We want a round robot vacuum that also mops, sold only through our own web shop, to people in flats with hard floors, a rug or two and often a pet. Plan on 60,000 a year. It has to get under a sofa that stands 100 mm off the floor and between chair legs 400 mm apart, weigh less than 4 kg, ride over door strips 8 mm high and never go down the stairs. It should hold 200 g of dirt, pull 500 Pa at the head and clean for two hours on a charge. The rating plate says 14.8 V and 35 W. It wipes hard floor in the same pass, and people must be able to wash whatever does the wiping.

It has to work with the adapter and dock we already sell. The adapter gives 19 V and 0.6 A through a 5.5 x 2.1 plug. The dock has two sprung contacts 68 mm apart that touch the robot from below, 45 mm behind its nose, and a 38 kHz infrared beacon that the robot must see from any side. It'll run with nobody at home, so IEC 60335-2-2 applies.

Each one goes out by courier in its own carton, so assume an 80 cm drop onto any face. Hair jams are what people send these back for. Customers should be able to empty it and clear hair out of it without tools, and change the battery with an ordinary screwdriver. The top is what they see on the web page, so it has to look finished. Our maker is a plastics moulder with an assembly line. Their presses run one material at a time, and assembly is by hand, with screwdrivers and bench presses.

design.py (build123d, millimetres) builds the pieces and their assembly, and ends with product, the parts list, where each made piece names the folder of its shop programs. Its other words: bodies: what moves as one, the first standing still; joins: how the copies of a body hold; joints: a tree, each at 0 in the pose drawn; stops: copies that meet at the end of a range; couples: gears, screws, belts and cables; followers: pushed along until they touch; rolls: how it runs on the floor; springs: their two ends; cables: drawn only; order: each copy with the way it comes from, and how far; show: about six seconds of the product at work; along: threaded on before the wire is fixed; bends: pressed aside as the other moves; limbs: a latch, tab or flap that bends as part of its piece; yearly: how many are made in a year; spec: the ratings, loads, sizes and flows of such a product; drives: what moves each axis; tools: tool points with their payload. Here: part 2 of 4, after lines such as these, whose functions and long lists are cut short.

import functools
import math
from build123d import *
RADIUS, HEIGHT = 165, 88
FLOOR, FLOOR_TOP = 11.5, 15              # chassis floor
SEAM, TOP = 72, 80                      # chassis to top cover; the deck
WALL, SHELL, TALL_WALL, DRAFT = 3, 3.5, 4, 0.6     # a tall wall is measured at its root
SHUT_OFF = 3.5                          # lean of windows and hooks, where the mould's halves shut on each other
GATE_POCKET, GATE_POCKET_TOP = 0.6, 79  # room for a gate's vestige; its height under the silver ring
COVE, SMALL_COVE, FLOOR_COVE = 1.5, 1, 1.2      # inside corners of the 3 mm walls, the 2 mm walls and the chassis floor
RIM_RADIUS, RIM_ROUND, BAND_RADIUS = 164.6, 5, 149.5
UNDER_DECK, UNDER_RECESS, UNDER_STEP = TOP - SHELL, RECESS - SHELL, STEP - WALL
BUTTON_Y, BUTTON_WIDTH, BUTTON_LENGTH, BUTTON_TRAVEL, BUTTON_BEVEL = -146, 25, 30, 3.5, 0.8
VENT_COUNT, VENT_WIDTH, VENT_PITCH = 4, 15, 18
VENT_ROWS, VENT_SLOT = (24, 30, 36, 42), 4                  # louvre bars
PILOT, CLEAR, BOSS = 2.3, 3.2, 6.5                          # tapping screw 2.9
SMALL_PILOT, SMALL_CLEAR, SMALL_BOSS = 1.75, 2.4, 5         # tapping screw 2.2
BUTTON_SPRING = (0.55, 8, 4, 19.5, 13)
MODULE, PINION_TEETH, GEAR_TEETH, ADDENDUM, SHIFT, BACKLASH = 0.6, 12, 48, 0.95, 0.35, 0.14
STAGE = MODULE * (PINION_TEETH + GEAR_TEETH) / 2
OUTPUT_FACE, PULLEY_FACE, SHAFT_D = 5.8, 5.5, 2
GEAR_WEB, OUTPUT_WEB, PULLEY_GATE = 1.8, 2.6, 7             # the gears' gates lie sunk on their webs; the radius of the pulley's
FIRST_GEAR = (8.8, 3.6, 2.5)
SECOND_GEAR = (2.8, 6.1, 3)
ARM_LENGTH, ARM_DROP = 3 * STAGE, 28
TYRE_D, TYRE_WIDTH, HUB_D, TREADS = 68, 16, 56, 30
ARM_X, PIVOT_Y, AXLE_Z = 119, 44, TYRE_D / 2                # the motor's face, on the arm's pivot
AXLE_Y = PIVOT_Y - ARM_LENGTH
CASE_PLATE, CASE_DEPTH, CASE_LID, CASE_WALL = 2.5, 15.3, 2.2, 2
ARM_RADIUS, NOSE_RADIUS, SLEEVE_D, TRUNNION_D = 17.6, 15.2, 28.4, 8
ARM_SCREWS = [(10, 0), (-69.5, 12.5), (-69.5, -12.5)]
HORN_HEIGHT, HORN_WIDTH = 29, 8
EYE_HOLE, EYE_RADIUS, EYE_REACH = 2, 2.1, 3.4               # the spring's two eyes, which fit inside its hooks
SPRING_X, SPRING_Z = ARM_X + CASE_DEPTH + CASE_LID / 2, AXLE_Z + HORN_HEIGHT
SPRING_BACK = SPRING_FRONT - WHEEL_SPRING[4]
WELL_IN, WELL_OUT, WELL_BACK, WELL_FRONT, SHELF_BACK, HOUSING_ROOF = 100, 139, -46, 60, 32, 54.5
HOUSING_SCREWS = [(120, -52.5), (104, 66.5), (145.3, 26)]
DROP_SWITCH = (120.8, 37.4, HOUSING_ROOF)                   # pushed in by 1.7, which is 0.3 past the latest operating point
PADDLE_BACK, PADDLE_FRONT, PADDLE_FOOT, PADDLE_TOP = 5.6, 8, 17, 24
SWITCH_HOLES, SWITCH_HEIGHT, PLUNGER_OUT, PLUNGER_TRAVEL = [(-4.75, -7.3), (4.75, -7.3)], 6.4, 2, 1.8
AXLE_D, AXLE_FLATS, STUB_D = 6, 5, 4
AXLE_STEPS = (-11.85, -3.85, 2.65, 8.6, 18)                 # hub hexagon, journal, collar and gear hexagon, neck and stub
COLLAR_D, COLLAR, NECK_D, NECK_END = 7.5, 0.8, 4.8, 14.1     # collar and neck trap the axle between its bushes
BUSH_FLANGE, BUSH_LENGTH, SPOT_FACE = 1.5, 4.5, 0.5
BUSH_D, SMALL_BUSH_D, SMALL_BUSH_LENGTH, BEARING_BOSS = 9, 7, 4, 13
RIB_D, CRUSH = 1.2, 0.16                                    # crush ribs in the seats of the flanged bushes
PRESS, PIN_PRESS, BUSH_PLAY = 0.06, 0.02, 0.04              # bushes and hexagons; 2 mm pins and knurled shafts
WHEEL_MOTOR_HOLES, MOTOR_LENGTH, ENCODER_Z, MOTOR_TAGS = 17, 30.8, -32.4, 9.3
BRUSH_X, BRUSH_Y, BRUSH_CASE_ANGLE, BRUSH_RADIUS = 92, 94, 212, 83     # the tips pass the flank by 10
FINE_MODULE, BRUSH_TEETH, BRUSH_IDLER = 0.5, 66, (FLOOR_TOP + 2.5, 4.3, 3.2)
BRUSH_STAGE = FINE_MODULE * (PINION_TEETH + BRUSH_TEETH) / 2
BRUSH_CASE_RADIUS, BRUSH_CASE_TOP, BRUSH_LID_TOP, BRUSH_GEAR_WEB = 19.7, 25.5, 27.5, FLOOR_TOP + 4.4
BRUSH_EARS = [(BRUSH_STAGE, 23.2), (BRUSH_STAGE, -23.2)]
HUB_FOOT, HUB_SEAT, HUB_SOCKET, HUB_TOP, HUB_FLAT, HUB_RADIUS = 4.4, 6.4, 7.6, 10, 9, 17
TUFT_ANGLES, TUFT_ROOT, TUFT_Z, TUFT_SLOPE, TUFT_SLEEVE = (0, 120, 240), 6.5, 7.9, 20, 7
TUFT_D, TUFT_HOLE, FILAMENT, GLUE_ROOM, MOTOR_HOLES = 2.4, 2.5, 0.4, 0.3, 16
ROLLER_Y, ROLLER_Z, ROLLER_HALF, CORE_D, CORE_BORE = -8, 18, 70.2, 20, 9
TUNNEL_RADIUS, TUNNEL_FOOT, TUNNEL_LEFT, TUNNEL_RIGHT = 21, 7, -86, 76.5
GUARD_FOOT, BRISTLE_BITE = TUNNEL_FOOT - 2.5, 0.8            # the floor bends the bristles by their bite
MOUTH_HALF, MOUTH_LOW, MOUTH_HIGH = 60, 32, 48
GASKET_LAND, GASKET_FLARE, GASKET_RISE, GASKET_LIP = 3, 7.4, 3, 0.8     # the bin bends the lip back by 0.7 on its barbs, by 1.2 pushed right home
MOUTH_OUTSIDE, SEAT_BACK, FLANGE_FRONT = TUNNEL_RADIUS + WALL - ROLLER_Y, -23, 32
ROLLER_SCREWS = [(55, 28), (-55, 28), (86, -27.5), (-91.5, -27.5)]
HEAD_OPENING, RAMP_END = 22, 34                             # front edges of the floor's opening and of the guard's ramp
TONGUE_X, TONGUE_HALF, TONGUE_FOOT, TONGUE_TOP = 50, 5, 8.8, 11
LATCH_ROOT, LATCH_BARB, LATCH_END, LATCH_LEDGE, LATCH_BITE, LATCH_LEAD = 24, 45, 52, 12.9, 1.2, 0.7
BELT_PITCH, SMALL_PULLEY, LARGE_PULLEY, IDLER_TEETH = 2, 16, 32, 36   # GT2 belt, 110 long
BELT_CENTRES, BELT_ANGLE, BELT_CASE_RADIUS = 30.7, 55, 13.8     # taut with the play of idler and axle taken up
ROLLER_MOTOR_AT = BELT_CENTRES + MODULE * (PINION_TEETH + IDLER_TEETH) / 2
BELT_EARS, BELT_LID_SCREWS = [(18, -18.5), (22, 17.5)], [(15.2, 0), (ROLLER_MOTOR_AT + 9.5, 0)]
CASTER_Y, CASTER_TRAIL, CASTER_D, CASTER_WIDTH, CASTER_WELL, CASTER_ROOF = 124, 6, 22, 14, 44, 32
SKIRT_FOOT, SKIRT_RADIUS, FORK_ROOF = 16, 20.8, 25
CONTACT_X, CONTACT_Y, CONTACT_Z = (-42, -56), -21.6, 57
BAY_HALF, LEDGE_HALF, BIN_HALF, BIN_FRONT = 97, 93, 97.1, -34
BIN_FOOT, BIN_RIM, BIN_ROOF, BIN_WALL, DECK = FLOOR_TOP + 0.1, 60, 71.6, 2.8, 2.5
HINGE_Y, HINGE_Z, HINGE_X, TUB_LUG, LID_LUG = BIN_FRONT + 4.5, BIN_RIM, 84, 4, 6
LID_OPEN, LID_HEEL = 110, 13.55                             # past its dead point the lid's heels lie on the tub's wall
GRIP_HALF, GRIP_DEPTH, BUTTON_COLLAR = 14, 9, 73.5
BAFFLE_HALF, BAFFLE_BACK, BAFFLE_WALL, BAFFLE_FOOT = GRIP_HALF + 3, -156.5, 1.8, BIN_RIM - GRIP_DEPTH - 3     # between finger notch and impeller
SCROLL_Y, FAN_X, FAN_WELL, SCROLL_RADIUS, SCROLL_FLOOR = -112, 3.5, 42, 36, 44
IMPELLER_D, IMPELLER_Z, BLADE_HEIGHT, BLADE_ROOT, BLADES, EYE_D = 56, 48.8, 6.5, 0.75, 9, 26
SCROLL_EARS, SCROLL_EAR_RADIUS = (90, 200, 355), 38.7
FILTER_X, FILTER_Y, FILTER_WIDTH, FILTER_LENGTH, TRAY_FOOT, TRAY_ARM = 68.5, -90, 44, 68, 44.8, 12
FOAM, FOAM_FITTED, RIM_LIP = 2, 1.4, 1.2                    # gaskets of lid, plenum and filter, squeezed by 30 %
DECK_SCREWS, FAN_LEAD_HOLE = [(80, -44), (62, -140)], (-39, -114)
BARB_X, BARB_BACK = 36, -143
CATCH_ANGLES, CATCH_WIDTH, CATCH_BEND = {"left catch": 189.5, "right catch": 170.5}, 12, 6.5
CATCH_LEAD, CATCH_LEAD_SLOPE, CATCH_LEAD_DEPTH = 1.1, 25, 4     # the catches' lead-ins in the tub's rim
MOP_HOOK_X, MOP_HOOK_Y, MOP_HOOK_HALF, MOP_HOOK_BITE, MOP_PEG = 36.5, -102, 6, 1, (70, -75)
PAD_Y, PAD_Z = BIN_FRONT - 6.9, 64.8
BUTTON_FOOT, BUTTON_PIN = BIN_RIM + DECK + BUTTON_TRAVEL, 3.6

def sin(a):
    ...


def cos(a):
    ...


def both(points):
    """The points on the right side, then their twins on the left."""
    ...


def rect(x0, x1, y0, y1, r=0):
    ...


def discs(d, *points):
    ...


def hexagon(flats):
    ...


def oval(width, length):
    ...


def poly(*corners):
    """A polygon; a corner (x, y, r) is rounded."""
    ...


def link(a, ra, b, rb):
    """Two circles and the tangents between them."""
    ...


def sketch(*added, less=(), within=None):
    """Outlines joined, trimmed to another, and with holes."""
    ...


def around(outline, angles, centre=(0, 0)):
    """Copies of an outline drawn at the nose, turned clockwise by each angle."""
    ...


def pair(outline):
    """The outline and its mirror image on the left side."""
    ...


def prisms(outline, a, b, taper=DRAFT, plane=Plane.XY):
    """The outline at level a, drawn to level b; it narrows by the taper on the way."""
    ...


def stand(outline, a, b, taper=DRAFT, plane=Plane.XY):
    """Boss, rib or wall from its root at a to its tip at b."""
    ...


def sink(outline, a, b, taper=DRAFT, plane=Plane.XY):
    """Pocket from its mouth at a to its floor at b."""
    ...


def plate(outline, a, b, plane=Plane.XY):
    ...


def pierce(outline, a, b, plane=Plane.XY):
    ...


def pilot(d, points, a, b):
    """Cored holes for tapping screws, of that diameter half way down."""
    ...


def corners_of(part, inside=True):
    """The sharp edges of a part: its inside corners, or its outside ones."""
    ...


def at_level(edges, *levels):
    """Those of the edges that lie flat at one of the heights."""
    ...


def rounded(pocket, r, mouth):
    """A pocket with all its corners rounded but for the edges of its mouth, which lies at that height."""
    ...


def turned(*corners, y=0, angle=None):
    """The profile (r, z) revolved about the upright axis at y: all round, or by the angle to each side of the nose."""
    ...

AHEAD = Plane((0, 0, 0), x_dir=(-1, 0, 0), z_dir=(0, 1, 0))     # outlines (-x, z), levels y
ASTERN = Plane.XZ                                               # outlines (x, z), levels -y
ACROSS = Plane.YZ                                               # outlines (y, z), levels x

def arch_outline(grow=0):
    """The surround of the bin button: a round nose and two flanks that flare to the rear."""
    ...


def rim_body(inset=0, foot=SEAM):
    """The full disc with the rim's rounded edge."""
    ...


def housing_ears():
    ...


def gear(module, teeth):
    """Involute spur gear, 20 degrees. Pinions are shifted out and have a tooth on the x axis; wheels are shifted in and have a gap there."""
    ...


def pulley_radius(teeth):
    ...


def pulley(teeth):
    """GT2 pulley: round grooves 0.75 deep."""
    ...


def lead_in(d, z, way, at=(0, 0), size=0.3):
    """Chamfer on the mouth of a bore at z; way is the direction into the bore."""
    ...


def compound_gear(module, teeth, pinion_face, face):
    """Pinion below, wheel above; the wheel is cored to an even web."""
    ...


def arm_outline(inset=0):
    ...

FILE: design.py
def arm_ears():
    return sketch(*[link(at, 2.6, (-ARM_LENGTH, 0), 2.6) for at in ARM_SCREWS[1:]])


def axle_seat(at):
    """Boss and seat with six crush ribs for the bush; its flange lies sunk in the floor, under the axle's collar."""
    ledge = CASE_PLATE - BUSH_FLANGE
    stand(discs(BEARING_BOSS, at), 0, ledge - BUSH_LENGTH)
    ribs = around(discs(RIB_D, (0, (BUSH_D + RIB_D) / 2 - CRUSH)), range(0, 360, 60), at)
    pierce(sketch(discs(BUSH_D - PRESS, at), less=ribs), ledge - BUSH_LENGTH, ledge)
    pierce(discs(BUSH_D + 2.3, at), ledge, CASE_PLATE)


def stub_seat(at):
    """Boss and blind press seat for the small bush in a lid."""
    plate(discs(10, at), CASE_DEPTH - 1, CASE_DEPTH + 3.9)
    pierce(discs(SMALL_BUSH_D - PRESS, at), CASE_DEPTH - 1, CASE_DEPTH + 3)


def make_arm_case():
    """Gear case that swings about the motor's axis; the sleeve round the motor is its inner journal."""
    first, second = (-STAGE, 0), (-2 * STAGE, 0)
    with BuildPart() as p:
        stand(sketch(arm_outline(), arm_ears()), 0, CASE_DEPTH)
        room = sketch(arm_outline(CASE_WALL - 0.1), less=link(ARM_SCREWS[0], 2.5, (20, 0), 2.5))
        sink(room, CASE_DEPTH, CASE_PLATE, 0.9)
        fillet(at_level(corners_of(p.part), CASE_PLATE), SMALL_COVE)
        shoulder = WELL_IN + 0.3 - ARM_X
        add(turned((12.4, 0), (NOSE_RADIUS, 0), (NOSE_RADIUS - 0.2, shoulder), (SLEEVE_D / 2, shoulder), (SLEEVE_D / 2 - 0.04, shoulder - 2.8), (12.65, shoulder - 2.8)))
        stand(discs(5, first), CASE_PLATE, FIRST_GEAR[0] - 0.15)
        plate(discs(5, second), CASE_PLATE, SECOND_GEAR[0] - 0.15)
        axle_seat((-ARM_LENGTH, 0))
        pierce(discs(2 - PIN_PRESS, first, second), CASE_DEPTH, 0.9)
        pierce(sketch(discs(6.7), discs(3.3, (0, WHEEL_MOTOR_HOLES / 2), (0, -WHEEL_MOTOR_HOLES / 2))), 0, CASE_PLATE)   # face of a 370 motor
        pierce(discs(6.2, (0, WHEEL_MOTOR_HOLES / 2), (0, -WHEEL_MOTOR_HOLES / 2)), CASE_PLATE - SPOT_FACE, CASE_PLATE)
        pilot(SMALL_PILOT, ARM_SCREWS, CASE_DEPTH, CASE_DEPTH - 8.5)
    return p.part


def arm_lid(up):
    """Lid with the outer trunnion, the spring's horn and the paddle for the drop switch."""
    first, second, outside = (-STAGE, 0), (-2 * STAGE, 0), CASE_DEPTH + CASE_LID
    horn, eye = (0, up * HORN_HEIGHT), (-EYE_REACH, up * HORN_HEIGHT)
    with BuildPart() as p:
        plate(sketch(arm_outline(0.15), arm_ears(), link((0, 0), HORN_WIDTH / 2, horn, HORN_WIDTH / 2), link(horn, EYE_RADIUS, eye, EYE_RADIUS),
                     rect(0, PADDLE_FRONT, up * PADDLE_FOOT, up * PADDLE_TOP)), CASE_DEPTH, outside)
        lip = sketch(arm_outline(CASE_WALL + 0.05), less=arm_outline(CASE_WALL + 1.25))
        plate(sketch(lip, less=[rect(-2 * STAGE, 20, -20, 20)]), CASE_DEPTH, CASE_DEPTH - 1.5)
        stand(rect(PADDLE_BACK, PADDLE_FRONT, up * PADDLE_FOOT, up * PADDLE_TOP), CASE_DEPTH, 0)
        stand(discs(5, second), CASE_DEPTH, sum(SECOND_GEAR) + 0.15)
        plate(discs(5, first), CASE_DEPTH, sum(FIRST_GEAR) + 0.15)
        plate(discs(5, first, second), outside, outside + 0.6)
        plate(discs(12), outside, WELL_OUT - 0.3 - ARM_X)
        plate(discs(TRUNNION_D), WELL_OUT - 0.3 - ARM_X, WELL_OUT + 2.6 - ARM_X)
        sink(discs(4.4), CASE_DEPTH, WELL_OUT + 0.8 - ARM_X, 2)
        stub_seat((-ARM_LENGTH, 0))
        pierce(discs(2.05, first, second), 10, 17)
        pierce(sketch(discs(SMALL_CLEAR, *ARM_SCREWS), discs(EYE_HOLE, eye)), CASE_DEPTH, outside)
    return p.part


def make_right_arm_lid():
    return arm_lid(1)


def make_left_arm_lid():
    with BuildPart() as p:
        add(mirror(make_right_arm_lid(), Plane.XZ, mode=Mode.PRIVATE))
    return p.part


WHEEL_MIDDLE = -1 - TYRE_WIDTH / 2


def hub_rim():
    """The rim, with the bead that keys the tyre."""
    r, a, b = HUB_D / 2, WHEEL_MIDDLE - TYRE_WIDTH / 2, WHEEL_MIDDLE + TYRE_WIDTH / 2
    return turned((0, a), (r - 0.1, a), (r, WHEEL_MIDDLE - 1), (r + 1, WHEEL_MIDDLE - 1), (r + 1, WHEEL_MIDDLE + 1), (r, WHEEL_MIDDLE + 1), (r - 0.1, b), (0, b))


def make_wheel_hub():
    end, shoulder = AXLE_STEPS[:2]
    with BuildPart() as p:
        add(hub_rim())
        for way in (1, -1):
            sink(discs(HUB_D - 4.4), WHEEL_MIDDLE + way * TYRE_WIDTH / 2, WHEEL_MIDDLE + way * 1.2, 1)
        spokes = sketch(around(rect(-0.8, 0.8, 0, HUB_D / 2 - 1), range(0, 360, 60)), discs(10.5))
        stand(spokes, WHEEL_MIDDLE + 1.2, shoulder - 0.1, 1)
        stand(spokes, WHEEL_MIDDLE - 1.2, end - 2.2, 1)
        fillet(corners_of(p.part).filter_by(lambda e: abs((e % 0.5).Z) > 0.9), SMALL_COVE + 0.5)
        fillet(at_level(corners_of(p.part), WHEEL_MIDDLE - 1.2, WHEEL_MIDDLE + 1.2), SMALL_COVE)
        sink(hexagon(AXLE_FLATS + 0.2), shoulder, end)
        pierce(discs(3.3), end, end - 2.2)
    return p.part


def make_tyre():
    """Two rows of staggered tread blocks."""
    groove = link((0, TYRE_D / 2 - 0.4), 1.1, (0, TYRE_D / 2 + 2), 1.5)
    with BuildPart() as p:
        for way in (1, -1):
            tread = sketch(discs(TYRE_D), less=around(groove, [360 * (k + 0.5 + way / 4) / TREADS for k in range(TREADS)]))
            stand(tread, WHEEL_MIDDLE, WHEEL_MIDDLE + way * TYRE_WIDTH / 2)
        add(hub_rim(), mode=Mode.SUBTRACT)
    return p.part


def housing_body(inset=0):
    """A low box over arm and motor, and a hood over the tyre."""
    x0, x1 = BAY_HALF + 0.3 + inset, WELL_OUT + 2.3 - inset
    with BuildPart() as p:
        plate(sketch(discs(TYRE_D + 8.6 - 2 * inset, (AXLE_Y, AXLE_Z)), within=rect(-100, 100, HOUSING_ROOF - 4, TOP)), x0 - 1, x1, ACROSS)
        add(prisms(rect(x0, ARM_X + 3.3 - inset, -100, 100), AXLE_Z, TOP), mode=Mode.INTERSECT)
        front, back = WELL_FRONT + 2.3 - inset, WELL_BACK - 2.3 + inset
        stand(poly((x0, back), (x1, back), (x1, front, 4.8 if inset else 8.5), (x0, front)), AXLE_Z, HOUSING_ROOF - inset)
        fillet(corners_of(p.part), SMALL_COVE + inset)
        fillet(corners_of(p.part, inside=False).filter_by(lambda e: (e @ 0.5).Z > AXLE_Z + 1), SMALL_COVE + 2.3 - inset)
    return p.part


def horn_stop():
    """Where the horn's back crosses the housing's roof at full drop."""
    rise = (HOUSING_ROOF - AXLE_Z + HORN_WIDTH / 2 * sin(ARM_DROP)) / cos(ARM_DROP)
    return PIVOT_Y - HORN_WIDTH / 2 * cos(ARM_DROP) - rise * sin(ARM_DROP)


def hook_window():
    """The room under the tongue that the spring hooks into, down through the housing's roof."""
    eye = SPRING_BACK - EYE_HOLE / 2
    return prisms(rect(SPRING_X - EYE_RADIUS - 0.8, SPRING_X + EYE_RADIUS + 0.8, eye - 1.9, eye + EYE_RADIUS + 0.8), HOUSING_ROOF - 3, SPRING_Z - CASE_LID / 2, SHUT_OFF)


def make_right_wheel_housing():
    """Caps the arm's two saddles, and carries both its stops, the spring's eye and the drop switch."""
    screw_at, peg_at = [(DROP_SWITCH[0] + x, DROP_SWITCH[1] + y) for x, y in SWITCH_HOLES]
    slot_front = PIVOT_Y + PADDLE_FRONT + 0.6
    with BuildPart() as p:
        add(housing_body())
        stand(sketch(*housing_ears()), AXLE_Z, AXLE_Z + WALL)
        add(housing_body(2.3), mode=Mode.SUBTRACT)
        pierce(discs(CLEAR, *HOUSING_SCREWS), AXLE_Z, AXLE_Z + WALL)
        pierce(discs(SLEEVE_D + 0.3, (PIVOT_Y, AXLE_Z)), BAY_HALF - 1, WELL_IN + 1, ACROSS)
        pierce(discs(TRUNNION_D + 0.3, (PIVOT_Y, AXLE_Z)), WELL_OUT - 1, WELL_OUT + 4, ACROSS)
        plate(rect(ARM_X + 2, ARM_X + 8, AXLE_Y - 5, AXLE_Y + 5), HOUSING_ROOF - 1, AXLE_Z + ARM_RADIUS)
        stand(discs(SMALL_BOSS, screw_at), HOUSING_ROOF - 2, HOUSING_ROOF - 8.5)
        plate(discs(2.2, peg_at), HOUSING_ROOF, HOUSING_ROOF + 3)
        pierce(discs(SMALL_PILOT, screw_at), HOUSING_ROOF, HOUSING_ROOF - 7.2)
        eye = (SPRING_X, SPRING_BACK - EYE_HOLE / 2)
        stand(link(eye, EYE_RADIUS + 0.1, (SPRING_X, eye[1] - 4), EYE_RADIUS + 0.1), HOUSING_ROOF, SPRING_Z + CASE_LID / 2)
        add(hook_window(), mode=Mode.SUBTRACT)
        pierce(discs(EYE_HOLE, eye), SPRING_Z - CASE_LID / 2, SPRING_Z + CASE_LID / 2)
        slot = sketch(rect(ARM_X + CASE_DEPTH - 0.6, WELL_OUT - 1.5, horn_stop(), slot_front), rect(ARM_X - 0.6, WELL_OUT - 1.5, DROP_SWITCH[1] + 1.4, slot_front))
        pierce(slot, HOUSING_ROOF, HOUSING_ROOF - 3)
    return p.part


def make_left_wheel_housing():
    with BuildPart() as p:
        add(mirror(make_right_wheel_housing(), Plane.YZ, mode=Mode.PRIVATE))
    return p.part


# ================================================================ caster
def make_caster_fork():
    cheek = CASTER_WIDTH / 2 + 0.3
    with BuildPart() as p:
        plate(link((-CASTER_TRAIL, CASTER_D / 2), 4, (-2, FORK_ROOF + 0.5), 11), -cheek - 3, cheek + 3, ACROSS)
        add(prisms(pair(rect(cheek - 0.2, cheek + 2.8, -30, 30)), FORK_ROOF, 0), mode=Mode.INTERSECT)
        r, top = SKIRT_RADIUS, FORK_ROOF + 2.5
        add(turned((0, FORK_ROOF), (r - 2.1, FORK_ROOF, SMALL_COVE), (r - 2, SKIRT_FOOT), (r, SKIRT_FOOT), (r - 0.2, top, SMALL_COVE + 2),
                   (5, top, SMALL_COVE), (4.9, CASTER_ROOF - 0.5), (0, CASTER_ROOF - 0.5)))
        fillet(at_level(corners_of(p.part), FORK_ROOF), SMALL_COVE)
        pierce(discs(STUB_D - 0.05 - PRESS), FORK_ROOF, CASTER_ROOF)
        pierce(discs(3, (-CASTER_TRAIL, CASTER_D / 2)), -cheek - 3, cheek + 3, ACROSS)
    return p.part


def make_caster_roller():
    r, half = CASTER_D / 2, CASTER_WIDTH / 2
    with BuildPart() as p:
        add(turned((1.6, -half), (3.5, -half), (3.6, -1), (r - 2.6, -1), (r - 2.5, -half + 0.5), (r - 0.8, -half + 0.5), (r, -2), (r, 2), (r - 0.8, half - 0.5),
                   (r - 2.5, half - 0.5), (r - 2.6, 1), (3.6, 1), (3.5, half), (1.6, half)))
    return p.part


STEM_GROOVE, STEM_LENGTH = 17.2, 19.5


def make_caster_stem():
    r = STUB_D / 2 - 0.025
    with BuildPart() as p:
        add(turned((0, -1.5), (3.5, -1.5, 0.4), (3.5, 0), (r, 0), (r, STEM_GROOVE), (1.6, STEM_GROOVE), (1.6, STEM_GROOVE + 0.65), (r, STEM_GROOVE + 0.65),
                   (r, STEM_LENGTH - 0.4), (r - 0.4, STEM_LENGTH), (0, STEM_LENGTH)))      # groove for a DIN 6799 clip 3.2
    return p.part


# ================================================================ side brushes
# The case's x runs from the brush's axis to the motor; heights are the robot's.
def brush_case_outline(inset=0):
    return link((0, 0), BRUSH_CASE_RADIUS - inset, (2 * BRUSH_STAGE, 0), BRUSH_CASE_RADIUS - inset)


def brush_ears():
    return sketch(link(BRUSH_EARS[0], 3.4, BRUSH_EARS[1], 3.4), less=discs(CLEAR, *BRUSH_EARS))


def make_brush_case():
    with BuildPart() as p:
        stand(brush_case_outline(), BRUSH_CASE_TOP, FLOOR_TOP, 1)
        fillet(at_level(p.edges(), FLOOR_TOP), SMALL_COVE + 2)
        plate(brush_ears(), BRUSH_CASE_TOP - 2, BRUSH_CASE_TOP)
        sink(brush_case_outline(2), BRUSH_CASE_TOP, FLOOR_TOP + 2, 1)
        fillet(at_level(p.edges(), FLOOR_TOP + 2), SMALL_COVE)
        stand(discs(BEARING_BOSS), FLOOR_TOP, FLOOR - 0.5)
        plate(sketch(discs(12), discs(5, (BRUSH_STAGE, 0))), FLOOR_TOP + 2, FLOOR_TOP + 2.4)
        pierce(discs(8.25), FLOOR - 1, FLOOR_TOP + 3)
        lead_in(8.25, FLOOR_TOP + 2.4, -1)
        pierce(discs(2 - PIN_PRESS, (BRUSH_STAGE, 0)), FLOOR_TOP + 3, FLOOR_TOP + 0.9)
    return p.part


def make_brush_lid():
    """Carries the motor; its long pin is the output gear's upper bearing."""
    idler, motor = (BRUSH_STAGE, 0), 2 * BRUSH_STAGE
    with BuildPart() as p:
        plate(sketch(brush_case_outline(), brush_ears()), BRUSH_CASE_TOP, BRUSH_LID_TOP)
        lip = sketch(brush_case_outline(2.15), less=[brush_case_outline(3.35), rect(5, motor, -30, 30)])
        plate(lip, BRUSH_CASE_TOP, BRUSH_CASE_TOP - 1.5)
        stand(discs(3.9), BRUSH_CASE_TOP, 15.2)
        plate(discs(5, idler), BRUSH_CASE_TOP - 0.4, BRUSH_LID_TOP + 1.5)
        pierce(discs(2.05, idler), BRUSH_CASE_TOP - 1, BRUSH_LID_TOP + 0.5)
        pierce(sketch(discs(6.7, (motor, 0)), discs(2.3, (motor, MOTOR_HOLES / 2), (motor, -MOTOR_HOLES / 2))), BRUSH_CASE_TOP, BRUSH_LID_TOP)
    return p.part


def make_brush_idler():
    return compound_gear(FINE_MODULE, BRUSH_TEETH, *BRUSH_IDLER[1:])


def make_brush_gear():
    """Output gear and shaft in one, ending in the brush's hexagon."""
    foot = FLOOR_TOP + 2.4
    with BuildPart() as p:
        plate(gear(FINE_MODULE, BRUSH_TEETH), foot, foot + 3.9)
        pierce(sketch(discs(FINE_MODULE * BRUSH_TEETH - 6), less=discs(8)), foot + 3.9, BRUSH_GEAR_WEB)
        stand(discs(8.05), foot, HUB_TOP)
        stand(hexagon(6), HUB_TOP, HUB_SOCKET + 0.1)
        sink(discs(4.1), foot + 3.9, 15)
        pierce(discs(SMALL_PILOT), HUB_SOCKET, HUB_SEAT + 7)
    return p.part


def tuft_place(angle):
    return Location((0, 0, 0), (0, 0, angle)) * Location((TUFT_ROOT, 0, TUFT_Z), (0, 90 + TUFT_SLOPE, 0))


def brush_hub_blank():
    """A shallow bowl that rides up on a sill, with a rib for each tuft; the screw lies sunk in it."""
    with BuildPart() as p:
        add(turned((0, HUB_FOOT), (HUB_FLAT, HUB_FOOT), (HUB_RADIUS, HUB_TOP - 0.8), (HUB_RADIUS, HUB_TOP), (0, HUB_TOP)))
        with BuildPart(mode=Mode.SUBTRACT):
            add(turned((5.9, HUB_TOP), (6, HUB_FOOT + 2), (HUB_FLAT - 0.5, HUB_FOOT + 2), (HUB_RADIUS - 2.5, HUB_TOP)))
            sink(around(rect(-2.2, 2.2, 0, HUB_RADIUS), [90 - a for a in TUFT_ANGLES]), HUB_FOOT, HUB_TOP)
        sink(hexagon(6.1), HUB_TOP, HUB_SOCKET)
        pierce(discs(4.6), HUB_FOOT, HUB_SEAT)
        pierce(discs(SMALL_CLEAR), HUB_SEAT, HUB_SOCKET)
    return p.part


def make_brush_hub():
    """Drilled for the three tufts."""
    r = TUFT_HOLE / 2
    with BuildPart() as p:
        add(brush_hub_blank())
        add([turned((0, -GLUE_ROOM - 0.6 * r), (r, -GLUE_ROOM), (r, 10), (0, 10)).moved(tuft_place(a)) for a in TUFT_ANGLES], mode=Mode.SUBTRACT)
    return p.part


def make_tuft():
    """Straight nylon filaments, fused at the root; drawn as the floor bends them, with their outer half lying on it."""
    sleeve, way = Plane(tuft_place(0)), Vector(cos(TUFT_SLOPE), 0, -sin(TUFT_SLOPE))
    with BuildPart() as p:
        plate(discs(TUFT_D), 0, TUFT_SLEEVE, sleeve)
        for k in range(-4, 5):
            start = sleeve.origin + way * (TUFT_SLEEVE - 1) + Vector(0, 0.23 * k, 0.45 * (k % 2))
            bend = start + way * 2
            landing = Vector(bend.X + (bend.Z - FILAMENT / 2) / math.tan(math.radians(TUFT_SLOPE / 2)), start.Y, FILAMENT / 2)
            path = Wire([Edge.make_line(start, bend), Edge.make_tangent_arc(bend, way, landing), Edge.make_line(landing, (BRUSH_RADIUS, start.Y, landing.Z))])
            add(Solid.sweep(Plane(start, z_dir=way) * discs(FILAMENT).face(), path).rotate(Axis(start, (0, 0, 1)), 1.2 * k))
    return p.part


def make_felt_washer():
    with BuildPart() as p:
        plate(sketch(discs(14.4), less=discs(8.2)), 0, 1)
    return p.part


# ================================================================ roller
BELT_CASE = Plane((TUNNEL_RIGHT, ROLLER_Y, ROLLER_Z), x_dir=(0, cos(BELT_ANGLE), sin(BELT_ANGLE)), z_dir=(1, 0, 0))


def tunnel_profile(r, foot):
    """An arch about the roller whose legs spread for draft."""
    return sketch(link((ROLLER_Y, ROLLER_Z), r, (ROLLER_Y, ROLLER_Z - 50), r + 50 * sin(DRAFT)), within=rect(-100, 100, foot, 100))


def tunnel_body(inset=0, foot=FLOOR_TOP):
    """The roller's tunnel, and the hood that rises from it to the bin's mouth."""
    r, half, top = TUNNEL_RADIUS + WALL - inset, MOUTH_HALF + 6.5 - inset, MOUTH_HIGH + 6 - inset
    back = lambda z: ROLLER_Y - r - (ROLLER_Z - z) * sin(DRAFT) + 0.02
    nose = (ROLLER_Y + r * sin(35) - 0.2, ROLLER_Z + r * cos(35) - 0.2)
    with BuildPart() as p:
        plate(poly((back(ROLLER_Z + 2), ROLLER_Z + 2), (ROLLER_Y, ROLLER_Z + 2), nose, (nose[0] - (top - nose[1]) * cos(35) / sin(35), top), (back(top), top)), -half - 1, half + 1, ACROSS)
        add(prisms(rect(-half, half, -100, 100), ROLLER_Z, TOP), mode=Mode.INTERSECT)
        fillet(p.edges().filter_by(lambda e: e.bounding_box().max.Z > top - 1), COVE if inset else WALL)
        with BuildPart() as tunnel:
            plate(tunnel_profile(r, foot), TUNNEL_LEFT, TUNNEL_RIGHT, ACROSS)
            add(prisms(rect(TUNNEL_LEFT + inset, TUNNEL_RIGHT - inset + (not inset), -100, 100), foot, TOP), mode=Mode.INTERSECT)
            if inset:
                fillet(corners_of(tunnel.part, inside=False) - at_level(tunnel.edges(), foot), COVE)
    return p.part


def belt_ears():
    return [tuple(BELT_CASE.from_local_coords(at))[1:] for at in BELT_EARS]


def housing_mouth():
    return prisms(rect(-MOUTH_HALF, MOUTH_HALF, MOUTH_LOW, MOUTH_HIGH, 3), MOUTH_OUTSIDE, MOUTH_OUTSIDE - WALL - 1, 1, ASTERN)


def housing_end_holes():
    """Seat for the belt case's boss, and the holes for its two screws."""
    return [*prisms(discs(BEARING_BOSS + 0.3, (ROLLER_Y, ROLLER_Z)), TUNNEL_RIGHT, TUNNEL_RIGHT - WALL - 0.6, plane=ACROSS),
            *prisms(discs(SMALL_PILOT, *belt_ears()), TUNNEL_RIGHT, TUNNEL_RIGHT - 7.8, 0, ACROSS)]


def slot_outlines():
    return pair(rect(TONGUE_X - TONGUE_HALF - 0.1, TONGUE_X + TONGUE_HALF + 0.1, TONGUE_FOOT - 0.1, TONGUE_TOP + 0.4))


def tongue_slots():
    return prisms(slot_outlines(), MOUTH_OUTSIDE, MOUTH_OUTSIDE - WALL - 1, plane=ASTERN)


def make_roller_housing():
    r = TUNNEL_RADIUS + WALL
    front, rear = belt_ears()
    with BuildPart() as p:
        add(tunnel_body())
        stand(rect(TUNNEL_LEFT, TUNNEL_RIGHT, ROLLER_Y - r, ROLLER_Y + r), FLOOR_TOP, TUNNEL_FOOT)
        # flange and feet on the chassis floor
        feet = [link(at, 4, (at[0] * 0.8, at[1]), 4) for at in ROLLER_SCREWS[2:]]
        plate(sketch(rect(TUNNEL_LEFT, TUNNEL_RIGHT, ROLLER_Y, 25), rect(-TUNNEL_RIGHT, TUNNEL_RIGHT, ROLLER_Y, FLANGE_FRONT), *feet), FLOOR_TOP, FLOOR_TOP + WALL)
        y = ROLLER_Y + r - 0.1
        coves = poly((y - 1, FLOOR_TOP - 2), (y, FLOOR_TOP - 2), (y, FLOOR_TOP, COVE), (y + 3, FLOOR_TOP), (y + 3, FLOOR_TOP + WALL), (y, FLOOR_TOP + WALL, COVE),
                     (y, FLOOR_TOP + WALL + 2), (y - 1, FLOOR_TOP + WALL + 2))
        plate(coves, TUNNEL_LEFT + 1, TUNNEL_RIGHT - 9, ACROSS)
        stand(discs(BOSS, *ROLLER_SCREWS), FLOOR_TOP + WALL, 24)
        # seats for belt case and contacts
        stand(rect(TUNNEL_RIGHT - 9, TUNNEL_RIGHT + 1, ROLLER_Y, front[0] + 2.3), FLOOR_TOP + WALL, front[1] + 2.3)
        stand(rect(MOUTH_HALF + 4, TUNNEL_RIGHT + 1, rear[0] - 2.4, rear[0] + 2.4), ROLLER_Z + 15, rear[1] + 2.3)
        sink(rect(TUNNEL_RIGHT - 7.5, TUNNEL_RIGHT - 1.5, ROLLER_Y + r + 0.05, front[0] + 0.9), FLOOR_TOP, front[1] - 2.1)
        pierce(rect(TUNNEL_RIGHT, TUNNEL_RIGHT + 2, -20, 40), FLOOR_TOP + WALL, TOP)
        sink(rect(TUNNEL_RIGHT - 0.4, TUNNEL_RIGHT + 2, -40, SEAT_BACK), MOUTH_HIGH - 8, FLOOR_TOP + WALL)
        stand(discs(5.5, *[(x, CONTACT_Y) for x in CONTACT_X]), MOUTH_HIGH + 4, CONTACT_Z)
        add(tunnel_body(WALL, TUNNEL_FOOT), mode=Mode.SUBTRACT)
        add([*housing_mouth(), *housing_end_holes(), *tongue_slots()], mode=Mode.SUBTRACT)
        pierce(discs(PILOT, *ROLLER_SCREWS), FLOOR_TOP, 22.5)
        pierce(discs(SMALL_PILOT, *[(x, CONTACT_Y) for x in CONTACT_X]), CONTACT_Z, CONTACT_Z - 5.2)
    return p.part


def belt_case_outline(inset=0):
    return link((0, 0), BELT_CASE_RADIUS - inset, (ROLLER_MOTOR_AT, 0), BELT_CASE_RADIUS - inset)

def make_belt_case():
    idler, motor = (BELT_CENTRES, 0), ROLLER_MOTOR_AT
    with BuildPart() as p:
        stand(belt_case_outline(), 0, CASE_DEPTH)
        sink(sketch(belt_case_outline(1.7), less=[discs(4.8, BELT_LID_SCREWS[0]), link(BELT_LID_SCREWS[1], 2.5, (motor + 20, 0), 2.5)]), CASE_DEPTH, CASE_PLATE, 0.9)
        fillet(at_level(corners_of(p.part), CASE_PLATE), SMALL_COVE)
        plate(sketch(*[link(at, 2.8, (at[0], 0), 2.8) for at in BELT_EARS]), 0, CASE_PLATE)
        plate(discs(6, idler), CASE_PLATE, 2.75)
        pierce(discs(2 * PULLEY_GATE + 4), CASE_PLATE, CASE_PLATE - GATE_POCKET)     # the pulley's gate runs clear of the floor
        axle_seat((0, 0))
        pierce(discs(2 - PIN_PRESS, idler), CASE_DEPTH, 0.9)
        pierce(sketch(discs(10.2, (motor, 0)), discs(2.8, (motor, MOTOR_HOLES / 2), (motor, -MOTOR_HOLES / 2)), discs(SMALL_CLEAR, *BELT_EARS)), 0, CASE_PLATE)   # face of a 395 motor
        pilot(SMALL_PILOT, BELT_LID_SCREWS, CASE_DEPTH, CASE_DEPTH - 8.5)
    return p.part


def make_belt_lid():
    idler, outside = (BELT_CENTRES, 0), CASE_DEPTH + CASE_LID
    with BuildPart() as p:
        plate(belt_case_outline(0.15), CASE_DEPTH, outside)
        plate(sketch(belt_case_outline(1.85), less=[belt_case_outline(3.05), rect(ROLLER_MOTOR_AT + 5, 100, -20, 20)]), CASE_DEPTH, CASE_DEPTH - 1.5)
        stand(discs(5, idler), CASE_DEPTH, 12.15)
        plate(discs(5, idler), outside, outside + 0.6)
        stub_seat((0, 0))
        pierce(discs(2.05, idler), 12, 17)
        pierce(discs(SMALL_CLEAR, *BELT_LID_SCREWS), CASE_DEPTH, outside)
    return p.part


def make_roller_idler():
    """Runs greased on its pin."""
    with BuildPart() as p:
        plate(pulley(SMALL_PULLEY), 0, PULLEY_FACE)
        plate(gear(MODULE, IDLER_TEETH), PULLEY_FACE, 9.2)
        pierce(sketch(discs(MODULE * IDLER_TEETH - 6), less=discs(6.5)), 9.2, PULLEY_FACE + GEAR_WEB)
        pierce(discs(2.15), 0, 9.2)
        lead_in(2.15, 0, 1)
    return p.part


def make_roller_pulley():
    with BuildPart() as p:
        plate(discs(2 * pulley_radius(LARGE_PULLEY) + 2.4), 0, 1)
        plate(pulley(LARGE_PULLEY), 1, PULLEY_FACE)
        sink(sketch(discs(15), less=discs(9.5)), PULLEY_FACE, 2.4, 1)
        pierce(hexagon(AXLE_FLATS - PRESS), 0, PULLEY_FACE)
        pierce(discs(COLLAR_D - PRESS), 0, COLLAR)
        stand(sketch(discs(9.3), less=discs(6.2)), PULLEY_FACE, NECK_END - 0.1 - AXLE_STEPS[2])     # the lid keeps it on the hexagon
    return p.part


def make_belt():
    """The belt's back, without its teeth"""
    loop = lambda t: link((0, 0), pulley_radius(LARGE_PULLEY) + t, (BELT_CENTRES, 0), pulley_radius(SMALL_PULLEY) + t)
    with BuildPart() as p:
        plate(sketch(loop(0.7), less=loop(0)), 0, 4)
    return p.part


CORE_HALF = ROLLER_HALF - 2.5
SLOT_FLOOR, SLOT_NECK = 6.2, 7.8


def core_section():
    """A square bore for the end caps and four T-slots for blades and bristle strips."""
    slot = sketch(rect(-2.2, 2.2, SLOT_FLOOR, SLOT_NECK), rect(-1, 1, SLOT_FLOOR, CORE_D))
    return sketch(discs(CORE_D), less=[around(slot, (0, 90, 180, 270)), rect(-CORE_BORE / 2, CORE_BORE / 2, -CORE_BORE / 2, CORE_BORE / 2)])


def make_roller_core():
    with BuildPart() as p:
        plate(core_section(), -CORE_HALF, CORE_HALF)
    return p.part


def blade_section():
    half = [(2.1, SLOT_FLOOR + 0.05), (2.1, SLOT_NECK - 0.05), (0.9, SLOT_NECK - 0.05), (0.9, CORE_D / 2), (0.5, ROLLER_Z - 0.2)]
    return poly(*half, *[(-x, y) for x, y in half[::-1]])


def make_roller_blade():
    with BuildPart() as p:
        plate(blade_section(), -CORE_HALF + 0.1, CORE_HALF - 0.1)
    return p.part


def make_bristle_strip():
    with BuildPart() as p:
        plate(rect(-2.1, 2.1, SLOT_FLOOR + 0.05, SLOT_NECK - 0.05), -CORE_HALF + 0.1, CORE_HALF - 0.1)
        tufts = discs(1.6, *[(0, 4.5 * k) for k in range(-14, 15)])
        stand(tufts, SLOT_NECK - 0.05, ROLLER_Z + BRISTLE_BITE, -3.5, AHEAD)
    return p.part


def roller_cap():
    half = CORE_BORE / 2 - 0.03
    plate(discs(CORE_D + 1), 0, -2.5)
    stand(rect(-half, half, -half, half, 1), -2.5, -11.5)


def make_drive_cap():
    with BuildPart() as p:
        roller_cap()
        sink(hexagon(AXLE_FLATS + 0.25), 0, -9.5)
    return p.part


def make_idle_cap():
    with BuildPart() as p:
        roller_cap()
        pierce(discs(STUB_D), 0, -6.5)
        sink(discs(5), -11.5, -8.5)
    return p.part


def make_idle_block():
    """Bearing at the roller's idle end; it fills the tunnel, and the guard holds it there."""
    foot = TUNNEL_FOOT - ROLLER_Z
    arch = lambda inset: sketch(link((0, 0), TUNNEL_RADIUS - 0.2 - inset, (0, -30), TUNNEL_RADIUS - 0.2 - inset), within=rect(-30, 30, foot + inset, 30))
    with BuildPart() as p:
        stand(arch(0), 0, 6)
        chamfer(at_level(p.edges(), 6), 0.6)     # clears the rounded corners of the tunnel's end and the guard's rib
        sink(sketch(arch(2), less=discs(11)), 6, 2.2)
        pierce(discs(SMALL_BUSH_D - PRESS), 0, SMALL_BUSH_LENGTH - 0.3)
        pierce(discs(STUB_D + 0.6), 0, 6)
    return p.part


GUARD_PIVOT, GUARD_SWING = (ROLLER_Y - TUNNEL_RADIUS - 0.2, TUNNEL_FOOT), 14


def guard_ramp():
    """The front of the guard's underside, which rises to the chassis floor."""
    return (ROLLER_Y + TUNNEL_RADIUS + 2, GUARD_FOOT), (RAMP_END, FLOOR - 1.1)


def tongue_windows():
    return prisms(pair(rect(TONGUE_X - TONGUE_HALF - 0.2, TONGUE_X + TONGUE_HALF + 0.2, -50, GUARD_PIVOT[0] + 0.65)), GUARD_FOOT, TONGUE_FOOT, SHUT_OFF)


def latch_windows():
    return pair(rect(LATCH_ROOT, LATCH_END + 7, ROLLER_Y + TUNNEL_RADIUS + WALL + 0.5, 50))


def latch_barbs(top):
    return prisms(pair(rect(LATCH_BARB, LATCH_END - 0.2, HEAD_OPENING - 1, HEAD_OPENING + 3)), TUNNEL_FOOT, top, SHUT_OFF)


def make_roller_guard():
    """Ramped frame that comes off without tools: two tongues go into the housing's back wall, and two finger latches snap over the chassis floor."""
    rear, back, block = -MOUTH_OUTSIDE, GUARD_PIVOT[0] + 0.4, -ROLLER_HALF - 6.7
    heel, toe = guard_ramp()
    with BuildPart() as p:
        section = poly((rear, GUARD_FOOT), heel, toe, (RAMP_END, FLOOR - 0.2), (RAMP_END - 4.5, FLOOR - 0.2), (heel[0] + 1.2, TUNNEL_FOOT), GUARD_PIVOT, (rear, TUNNEL_FOOT - 0.8))
        plate(section, TUNNEL_LEFT, TUNNEL_RIGHT - 0.3, ACROSS)
        pierce(sketch(rect(-CORE_HALF - 1, CORE_HALF + 1, ROLLER_Y - 16.2, ROLLER_Y + 16.2, 1), latch_windows()), GUARD_FOOT, FLOOR)
        # dirt ramp, front lip and the rib that holds the idle block endwise
        plate(poly((ROLLER_Y - 16.5, TUNNEL_FOOT), (back + 1, TUNNEL_FOOT + 3), (back, TUNNEL_FOOT + 3), (back, TUNNEL_FOOT)), -CORE_HALF, CORE_HALF, ACROSS)
        plate(rect(-CORE_HALF, CORE_HALF, ROLLER_Y + TUNNEL_RADIUS - 1.8, ROLLER_Y + TUNNEL_RADIUS - 0.2), TUNNEL_FOOT, TUNNEL_FOOT + 2)
        stand(rect(block - 2, block, ROLLER_Y - 15, ROLLER_Y + 15), TUNNEL_FOOT, TUNNEL_FOOT + 6)
        fillet(at_level(corners_of(p.part), TUNNEL_FOOT).filter_by(lambda e: (e @ 0.5).X < block + 1), SMALL_COVE)
        # tongues
        with BuildPart():
            plate(poly((rear + 0.4, TUNNEL_FOOT), (ROLLER_Y - 16.5, TUNNEL_FOOT), (back + 1, TONGUE_TOP), (back - 0.6, TONGUE_TOP), (rear + 0.4, TONGUE_TOP - 0.8)), -CORE_HALF, CORE_HALF, ACROSS)
            add(prisms(pair(rect(TONGUE_X - TONGUE_HALF + 0.2, TONGUE_X + TONGUE_HALF - 0.2, -50, 0)), TUNNEL_FOOT, FLOOR), mode=Mode.INTERSECT)
        add(tongue_windows(), mode=Mode.SUBTRACT)
        # latches: a finger pushes each back by its bite with 5 N
        face, nose, top = HEAD_OPENING - 0.3, HEAD_OPENING + LATCH_BITE, FLOOR_TOP - 0.2
        stand(pair(rect(LATCH_ROOT - 6, LATCH_END, face - 2, face)), TUNNEL_FOOT, top)
        barb = poly((face - 1, TUNNEL_FOOT), (face, TUNNEL_FOOT), (face + 0.1, LATCH_LEDGE + 0.05), (nose, LATCH_LEDGE + 0.05), (nose, top), (face - 1, top))
        with BuildPart():
            plate(barb, -LATCH_END, LATCH_END, ACROSS)
            add(latch_barbs(top), mode=Mode.INTERSECT)
        # one lead-in over barb and arm meets the floor's edge as the guard swings shut
        pierce(poly((face - LATCH_LEAD, top), (nose, LATCH_LEDGE + 0.2), (nose, top)), -LATCH_END, LATCH_END, ACROSS)
    return p.part


def scraper_section():
    y, z = ROLLER_Y - 17, GUARD_FOOT
    return poly((y - 6, z), (y - 6, z - 1.2), (y - 1.6, z - 1.2), (y + 1.2, 0.2), (y + 2.2, 0.2), (y, z))


def make_scraper():
    with BuildPart() as p:
        plate(scraper_section(), -CORE_HALF, CORE_HALF, ACROSS)
    return p.part


def mouth_outline(grow=0):
    half = (MOUTH_HIGH - MOUTH_LOW) / 2
    return rect(-MOUTH_HALF - grow, MOUTH_HALF + grow, -half - grow, half + grow, 3 + grow)


def make_mouth_gasket():
    """Lip seal, drawn free: the bin bends its flared lip back with about 2 N, and the suction draws it tighter."""
    slope = math.degrees(math.atan2(GASKET_RISE, GASKET_FLARE - GASKET_LAND))
    tip = (GASKET_FLARE - GASKET_LIP * sin(slope), GASKET_RISE + GASKET_LIP * cos(slope))
    root = GASKET_LAND - GASKET_LIP * math.tan(math.radians(slope / 2))
    with BuildPart() as p:
        for mode, levels in ((Mode.ADD, [(GASKET_LAND, 0), (GASKET_FLARE, GASKET_RISE), tip]), (Mode.SUBTRACT, [(root, GASKET_LIP), tip])):
            for grow, z in levels:
                with BuildSketch(Plane.XY.offset(z)):
                    add(mouth_outline(grow))
            loft(ruled=True, mode=mode)
        pierce(mouth_outline(), 0, GASKET_LIP)
    return p.part


# ================================================================ bin
def bin_outline(inset=0, corner=1):
    with BuildSketch() as s:
        Circle(RIM_RADIUS + 0.1 - inset)
        add(rect(inset - BIN_HALF, BIN_HALF - inset, -200, BIN_FRONT - inset), mode=Mode.INTERSECT)
        fillet(s.vertices(), max(4 - inset, corner))
    return s.sketch


def fan_well(grow=0):
    return link((0, SCROLL_Y), FAN_WELL + grow, (0, -200), FAN_WELL + grow)


def vent_slots():
    middles = [VENT_PITCH * (k - (VENT_COUNT - 1) / 2) for k in range(VENT_COUNT)]
    slots = sketch(*[rect(x - VENT_WIDTH / 2, x + VENT_WIDTH / 2, z, z + VENT_SLOT) for x in middles for z in VENT_ROWS])
    return prisms(slots, RADIUS + 1, RADIUS - 9, 1, ASTERN)


def bin_mouth():
    return prisms(rect(-MOUTH_HALF, MOUTH_HALF, MOUTH_LOW, MOUTH_HIGH, 3), BIN_FRONT, BIN_FRONT - BIN_WALL - 1, 1, AHEAD)


def hinge_lugs(profile, x, width):
    """Two lugs from x outward, drafted both ways from the bin's rim."""
    with BuildPart() as p:
        for end in (0, TOP):
            stand(pair(rect(x, x + width, BIN_FRONT - 10, 0)), BIN_RIM, end)
        add(prisms(profile, -RADIUS, RADIUS, 0, ACROSS), mode=Mode.INTERSECT)
    return p.part


def finger_notch():
    """In the wall of the fan's well, where no dust lies: a fingertip gets under the lid's rear edge"""
    with BuildPart() as p:
        stand(rect(-GRIP_HALF, GRIP_HALF, -RADIUS - 5, BIN_WALL + 3 - RADIUS), BIN_RIM, BIN_RIM - GRIP_DEPTH, 15)
    return p.part


def make_bin_tub():
    """Dust chamber round the fan's well; the well breathes out through the vents of the rear wall."""
    floor = BIN_FOOT + BIN_WALL
    with BuildPart() as p:
        stand(bin_outline(), BIN_RIM, BIN_FOOT)
        fillet(p.edges().group_by(Axis.Z)[0], 1.5)
        sink(bin_outline(BIN_WALL, COVE + 1), BIN_RIM, floor)
        # the well's wall and the sockets for the mop's pegs
        stand(sketch(fan_well(BIN_WALL), less=fan_well(), within=discs(2 * RIM_RADIUS - 3)), floor, BIN_RIM)
        stand(discs(8, *both([MOP_PEG])), floor, floor + 4)
        fillet(corners_of(p.part), COVE)
        add(vent_slots(), mode=Mode.SUBTRACT)
        pierce(bin_outline(RIM_LIP), BIN_RIM, BIN_RIM - FOAM_FITTED)    # seat of the lid's gasket
        add([*bin_mouth(), finger_notch()], mode=Mode.SUBTRACT)
        # a lead-in for each of the lid's catches, in the fan's well, where no gasket runs
        inside, seat = RIM_RADIUS + 0.1 - BIN_WALL, BIN_RIM - FOAM_FITTED
        lead = rect(-CATCH_WIDTH / 2 - 2, CATCH_WIDTH / 2 + 2, inside - 5, inside + CATCH_LEAD)
        sink(around(lead, CATCH_ANGLES.values()), seat, seat - CATCH_LEAD_DEPTH, CATCH_LEAD_SLOPE)
        lug = sketch(link((HINGE_Y, HINGE_Z), 3.5, (BIN_FRONT + 0.5, HINGE_Z - 9), 0.6), poly((BIN_FRONT - 1, BIN_RIM - 9), (HINGE_Y, HINGE_Z - 3), (HINGE_Y, BIN_RIM), (BIN_FRONT - 1, BIN_RIM)))
        for x in (HINGE_X + 0.15, HINGE_X - LID_LUG - TUB_LUG - 0.45):     # a fork round each of the lid's lugs
            add(hinge_lugs(sketch(lug, less=discs(SHAFT_D, (HINGE_Y, HINGE_Z))), x, TUB_LUG))
        sink(discs(4.4, *both([MOP_PEG])), BIN_FOOT, floor + 2, 1)
        pierce(pair(rect(MOP_HOOK_X - 3, MOP_HOOK_X + 0.1, MOP_HOOK_Y - MOP_HOOK_HALF - 0.2, MOP_HOOK_Y + MOP_HOOK_HALF + 0.2)), BIN_FOOT, floor)
    return p.part


def bin_top_body(inset=0):
    with BuildPart() as p:
        stand(arch_outline(0.3 - inset), BIN_ROOF - 3, TOP + 1)
        add(rim_body(inset, BIN_RIM), mode=Mode.INTERSECT)
        stand(bin_outline(inset), BIN_RIM, BIN_ROOF - inset)
    return p.part


def button_wings(grow=0):
    return rect(-BARB_X - 3 - grow, BARB_X + 3 + grow, BARB_BACK - grow, BARB_BACK + 8 + grow)


def pad_notches():
    return prisms(sketch(*[rect(x - 4.6, x + 4.6, BIN_FRONT - BIN_WALL - 0.8, BIN_FRONT + 1) for x in CONTACT_X]), BIN_RIM, PAD_Z + 1, SHUT_OFF)


PLENUM_BACK, PLENUM_WALL = SCROLL_Y - EYE_D / 2 - 2.2, 1.7


def plenum_wall(grow=0):
    """Leads the air from the filter to the fan's eye; two blind cells shut the windows of the tray's arms"""
    l = FILTER_LENGTH / 2
    x1, y0, y1 = FILTER_X + FILTER_WIDTH / 2, FILTER_Y - l + 1, FILTER_Y + l - 1
    room = lambda t: poly((-14 + t, y1 - t), (-14 + t, PLENUM_BACK + t), (20 - t / 2, PLENUM_BACK + t), (26 - t / 2, y0 + t), (x1 - t, y0 + t), (x1 - t, y1 - t))
    cells = lambda t, start: [rect(FILTER_X - 8 + t, FILTER_X + 8 - t, FILTER_Y + way * start, FILTER_Y + way * (l + 8.4 - t)) for way in (1, -1)]
    return sketch(room(-grow), *cells(-grow, l - 2), less=[room(PLENUM_WALL + grow), *cells(PLENUM_WALL + grow, l - 1 + grow)])


def oval_loft(*levels):
    """The button's outline, grown by so much at each height."""
    with BuildPart() as p:
        for grow, z in levels:
            with BuildSketch(Plane.XY.offset(z)):
                add(oval(BUTTON_WIDTH + grow, BUTTON_LENGTH + grow).moved(Location((0, BUTTON_Y))))
        loft(ruled=True)
    return p.part


def make_bin_top():
    """The lid's outer shell, with the arched surround of the button."""
    ceiling, deck_top = BIN_ROOF - BIN_WALL, BIN_RIM + DECK
    with BuildPart() as p:
        add(bin_top_body())
        # the hollow, the plenum's wall, and the rebate for the deck
        sink(bin_outline(BIN_WALL, COVE + 1), BIN_RIM, ceiling)
        stand(plenum_wall(), ceiling, deck_top + FOAM_FITTED)
        fillet(at_level(corners_of(p.part), ceiling), SMALL_COVE)
        with BuildPart(mode=Mode.SUBTRACT):
            add(bin_top_body(BIN_WALL))
            add(prisms(sketch(arch_outline(0.3 - BIN_WALL), less=rect(-RADIUS, RADIUS, PLENUM_BACK, 0)), ceiling - SMALL_COVE - 0.2, TOP), mode=Mode.INTERSECT)
        pierce(bin_outline(RIM_LIP), BIN_RIM, deck_top)
        # the button's bevelled hole; a collar under it guides the cap over its whole travel
        add(oval_loft((3.8, BUTTON_COLLAR), (4, TOP - 2)))
        add(oval_loft((0.65, BUTTON_COLLAR), (0.5, TOP - BUTTON_BEVEL), (0.5 + 2 * BUTTON_BEVEL, TOP)), mode=Mode.SUBTRACT)
        # screw bosses, windows for the barbs, contact seats and hinge lugs
        stand(discs(BOSS, *both(DECK_SCREWS)), ceiling, deck_top)
        pierce(discs(PILOT, *both(DECK_SCREWS)), deck_top, ceiling + 1.3)
        pierce(sketch(button_wings(0.3), less=rect(0.9 - BARB_X, BARB_X - 0.9, -200, 0)), ceiling, BIN_ROOF)
        pads = [(x, PAD_Y) for x in CONTACT_X]
        stand(discs(SMALL_BOSS, *pads), ceiling, PAD_Z + 0.4)
        pierce(discs(SMALL_PILOT, *pads), PAD_Z, PAD_Z + 5.5)
        add(pad_notches(), mode=Mode.SUBTRACT)
        lug = poly((BIN_FRONT - 1, BIN_RIM), (HINGE_Y - 3.8, BIN_RIM), (HINGE_Y - 3, HINGE_Z - 2.4), (HINGE_Y, HINGE_Z - 3.8), (HINGE_Y + LID_HEEL, HINGE_Z),
                   (HINGE_Y + LID_HEEL - 0.2, HINGE_Z + 2), (BIN_FRONT - 1, HINGE_Z + 7))
        add(hinge_lugs(sketch(lug, less=discs(2.2, (HINGE_Y, HINGE_Z))), HINGE_X - 0.15 - LID_LUG, LID_LUG))
    return p.part


def make_button():
    """Dished oval cap; its two wings carry the barbs that latch the bin behind the top cover's ribs."""
    ceiling, dish = BIN_ROOF - BIN_WALL, 2.2
    with BuildPart() as p:
        add(oval_loft((0.1, BUTTON_FOOT), (-0.25, TOP)))
        stand(button_wings(), BUTTON_FOOT, ceiling)
        add(rounded(oval_loft((-3.6, BUTTON_FOOT), (-4, BIN_RIM + DECK + BUTTON_SPRING[4])), SMALL_COVE, BUTTON_FOOT), mode=Mode.SUBTRACT)
        r = BUTTON_WIDTH / 2 - 1
        ball = (r * r + dish * dish) / 2 / dish
        hollow = scale(Solid.make_sphere(ball, angle2=-40), (1, (BUTTON_LENGTH - 2) / (2 * r), 1), mode=Mode.PRIVATE)
        add(hollow.translate((0, BUTTON_Y, TOP - dish - hollow.bounding_box().min.Z)), mode=Mode.SUBTRACT)
        # guide pin and barbs with their lead-in
        stand(discs(BUTTON_PIN, (0, BUTTON_Y)), BIN_RIM + DECK + BUTTON_SPRING[4], BIN_RIM + BUTTON_TRAVEL + 0.2, 0.5)
        barb = poly((BARB_BACK + 0.05, ceiling), (BARB_BACK + 0.1, UNDER_STEP - 0.3), (BARB_BACK + 1.5, UNDER_STEP - 0.3), (BARB_BACK + 7.8, BIN_ROOF - 0.8), (BARB_BACK + 7.9, ceiling))
        with BuildPart():
            plate(barb, -BARB_X - 3, BARB_X + 3, ACROSS)
            add(prisms(pair(rect(BARB_X - 0.6, BARB_X + 2.9, -200, 0)), ceiling, TOP), mode=Mode.INTERSECT)
    return p.part


# ================================================================ inside the bin
SCROLL_SCREWS = [(SCROLL_EAR_RADIUS * cos(a), SCROLL_Y + SCROLL_EAR_RADIUS * sin(a)) for a in SCROLL_EARS]
CATCH_RADIUS, CATCH_Z = RIM_RADIUS - BIN_WALL - 0.4, VENT_ROWS[-1] + VENT_SLOT - 1.3


def make_bin_deck():
    """Shuts the dust chamber, and carries filter tray, fan and the lid's catches."""
    top, tray = BIN_RIM + DECK, Location((FILTER_X, FILTER_Y))
    w, l = FILTER_WIDTH / 2, FILTER_LENGTH / 2
    with BuildPart() as p:
        plate(bin_outline(RIM_LIP + 0.2), BIN_RIM, top)
        # a baffle behind the tub's finger notch keeps fingers out of the scroll's outlet; the air passes under and beside it
        stand(rect(-BAFFLE_HALF, BAFFLE_HALF, BAFFLE_BACK, BAFFLE_BACK + BAFFLE_WALL), BIN_RIM, BAFFLE_FOOT)
        fillet(corners_of(p.part), SMALL_COVE)
        stand(discs(SMALL_BOSS, *SCROLL_SCREWS), top, top + 4.5)
        stand(discs(BUTTON_SPRING[1] - 1.4, (0, BUTTON_Y)), top, top + 6)
        sink(discs(BUTTON_PIN + 0.3, (0, BUTTON_Y)), top + 6, BIN_RIM)
        plate(discs(EYE_D + 2.4, (FAN_X, SCROLL_Y)), BIN_RIM, BIN_RIM - 2)
        opening = sketch(rect(3.5 - w, w - 3.5, 4 - l, l - 4, 2), less=[rect(-w, w, y - 1, y + 1) for y in (-10, 10)])
        windows = sketch(*[rect(-5.2, 5.2, way * (l + 0.8), way * (l + 4.3)) for way in (1, -1)])
        pierce(sketch(opening.moved(tray), windows.moved(tray), discs(CLEAR, *both(DECK_SCREWS)), discs(4.5, FAN_LEAD_HOLE)), BIN_RIM, top)
        sink(discs(EYE_D + 0.1, (FAN_X, SCROLL_Y)), top, BIN_RIM - 2, 1)
        pierce(discs(SMALL_PILOT, *SCROLL_SCREWS), BIN_RIM, top + 3.3)
        # two catches spring into the top slots of the outer vents; their 45 degree backs let go at a pull of about 17 N
        r, half = CATCH_RADIUS, CATCH_WIDTH / 2
        hook = poly((r - 1.55, BIN_RIM), (r - 0.2, BIN_RIM), (r, CATCH_Z + 1.4), (r + 1.15, CATCH_Z + 0.25), (r + 1.15, CATCH_Z - 0.25), (r - 0.2, CATCH_Z - 2.3), (r - 1.2, CATCH_Z - 2.3))
        for angle in CATCH_ANGLES.values():
            with BuildPart():
                add(Solid.extrude(Plane.YZ.offset(-half - 1) * hook.face(), (CATCH_WIDTH + 2, 0, 0)).rotate(Axis.Z, -angle))
                add(prisms(around(rect(-half, half, 0, RADIUS), [angle]), BIN_RIM, 0, SHUT_OFF), mode=Mode.INTERSECT)
        pierce(around(rect(-half - 0.5, half + 0.5, r - 0.2, RADIUS), CATCH_ANGLES.values()), BIN_RIM, top)
    return p.part


def make_lid_gasket():
    """Runs round the dust chamber, on the tub's rim and on the wall of the fan's well."""
    chamber = lambda inset, grow: sketch(bin_outline(inset), less=fan_well(grow))
    with BuildPart() as p:
        plate(sketch(chamber(RIM_LIP + 0.3, 0.3), less=chamber(BIN_WALL + 1.8, BIN_WALL + 1.1)), 0, FOAM)
    return p.part


def make_plenum_gasket():
    with BuildPart() as p:
        plate(plenum_wall(0.4), 0, FOAM)
    return p.part


def make_filter_gasket():
    """Bears on the filter's frame and on the tray's rim."""
    w, l = FILTER_WIDTH / 2, FILTER_LENGTH / 2
    with BuildPart() as p:
        plate(sketch(rect(-w, w, -l, l, 2), less=rect(3.5 - w, w - 3.5, 4 - l, l - 4, 2)), 0, FOAM)
    return p.part


def make_filter_tray():
    """Basket for the carbon foam and the pleated filter; two arms snap it under the deck, and their square barbs bite by 1.2."""
    w, l, top = FILTER_WIDTH / 2, FILTER_LENGTH / 2, BIN_RIM + DECK
    with BuildPart() as p:
        stand(rect(-w, w, -l, l, 2), TRAY_FOOT, BIN_RIM - FOAM_FITTED)
        sink(rect(1.7 - w, w - 1.7, 1.7 - l, l - 1.7, 1), BIN_RIM - FOAM_FITTED, TRAY_FOOT + 1.6)
        pierce(sketch(*[rect(x + 1, x + 19, y + 1, y + 15, 1) for x in (-20, 0) for y in (-32, -16, 0, 16)]), TRAY_FOOT, TRAY_FOOT + 1.6)
        arm = poly((l - 1, TRAY_FOOT), (l + 4, TRAY_FOOT), (l + 4.2, top + 0.05), (l + 5.5, top + 0.05), (l + 5.5, top + 0.5), (l + 3.9, top + 3),
                   (l + 2.4, top + 3), (l + 2.2, TRAY_FOOT + 2), (l - 1, TRAY_FOOT + 2))
        with BuildPart():
            plate(pair(arm), -TRAY_ARM, TRAY_ARM, ACROSS)
            add(prisms(rect(-TRAY_ARM / 2, TRAY_ARM / 2, -50, 50), TRAY_FOOT, TOP, SHUT_OFF), mode=Mode.INTERSECT)
    return p.part


def make_carbon_foam():
    with BuildPart() as p:
        plate(rect(2 - FILTER_WIDTH / 2, FILTER_WIDTH / 2 - 2, 2 - FILTER_LENGTH / 2, FILTER_LENGTH / 2 - 2, 1), 0, 3)
    return p.part


def make_pleated_filter():
    w, l = FILTER_WIDTH / 2 - 2, FILTER_LENGTH / 2 - 2
    with BuildPart() as p:
        plate(sketch(rect(-w, w, -l, l, 1), less=rect(1.5 - w, w - 1.5, 2 - l, l - 2)), 0, 10)
        folds = [(1.5 * k - 30, 7.5 if k % 2 else 0.3) for k in range(41)]
        plate(poly(*folds, *[(y, z + 2.2) for y, z in folds[::-1]]), 1 - w, w - 1, ACROSS)
    return p.part
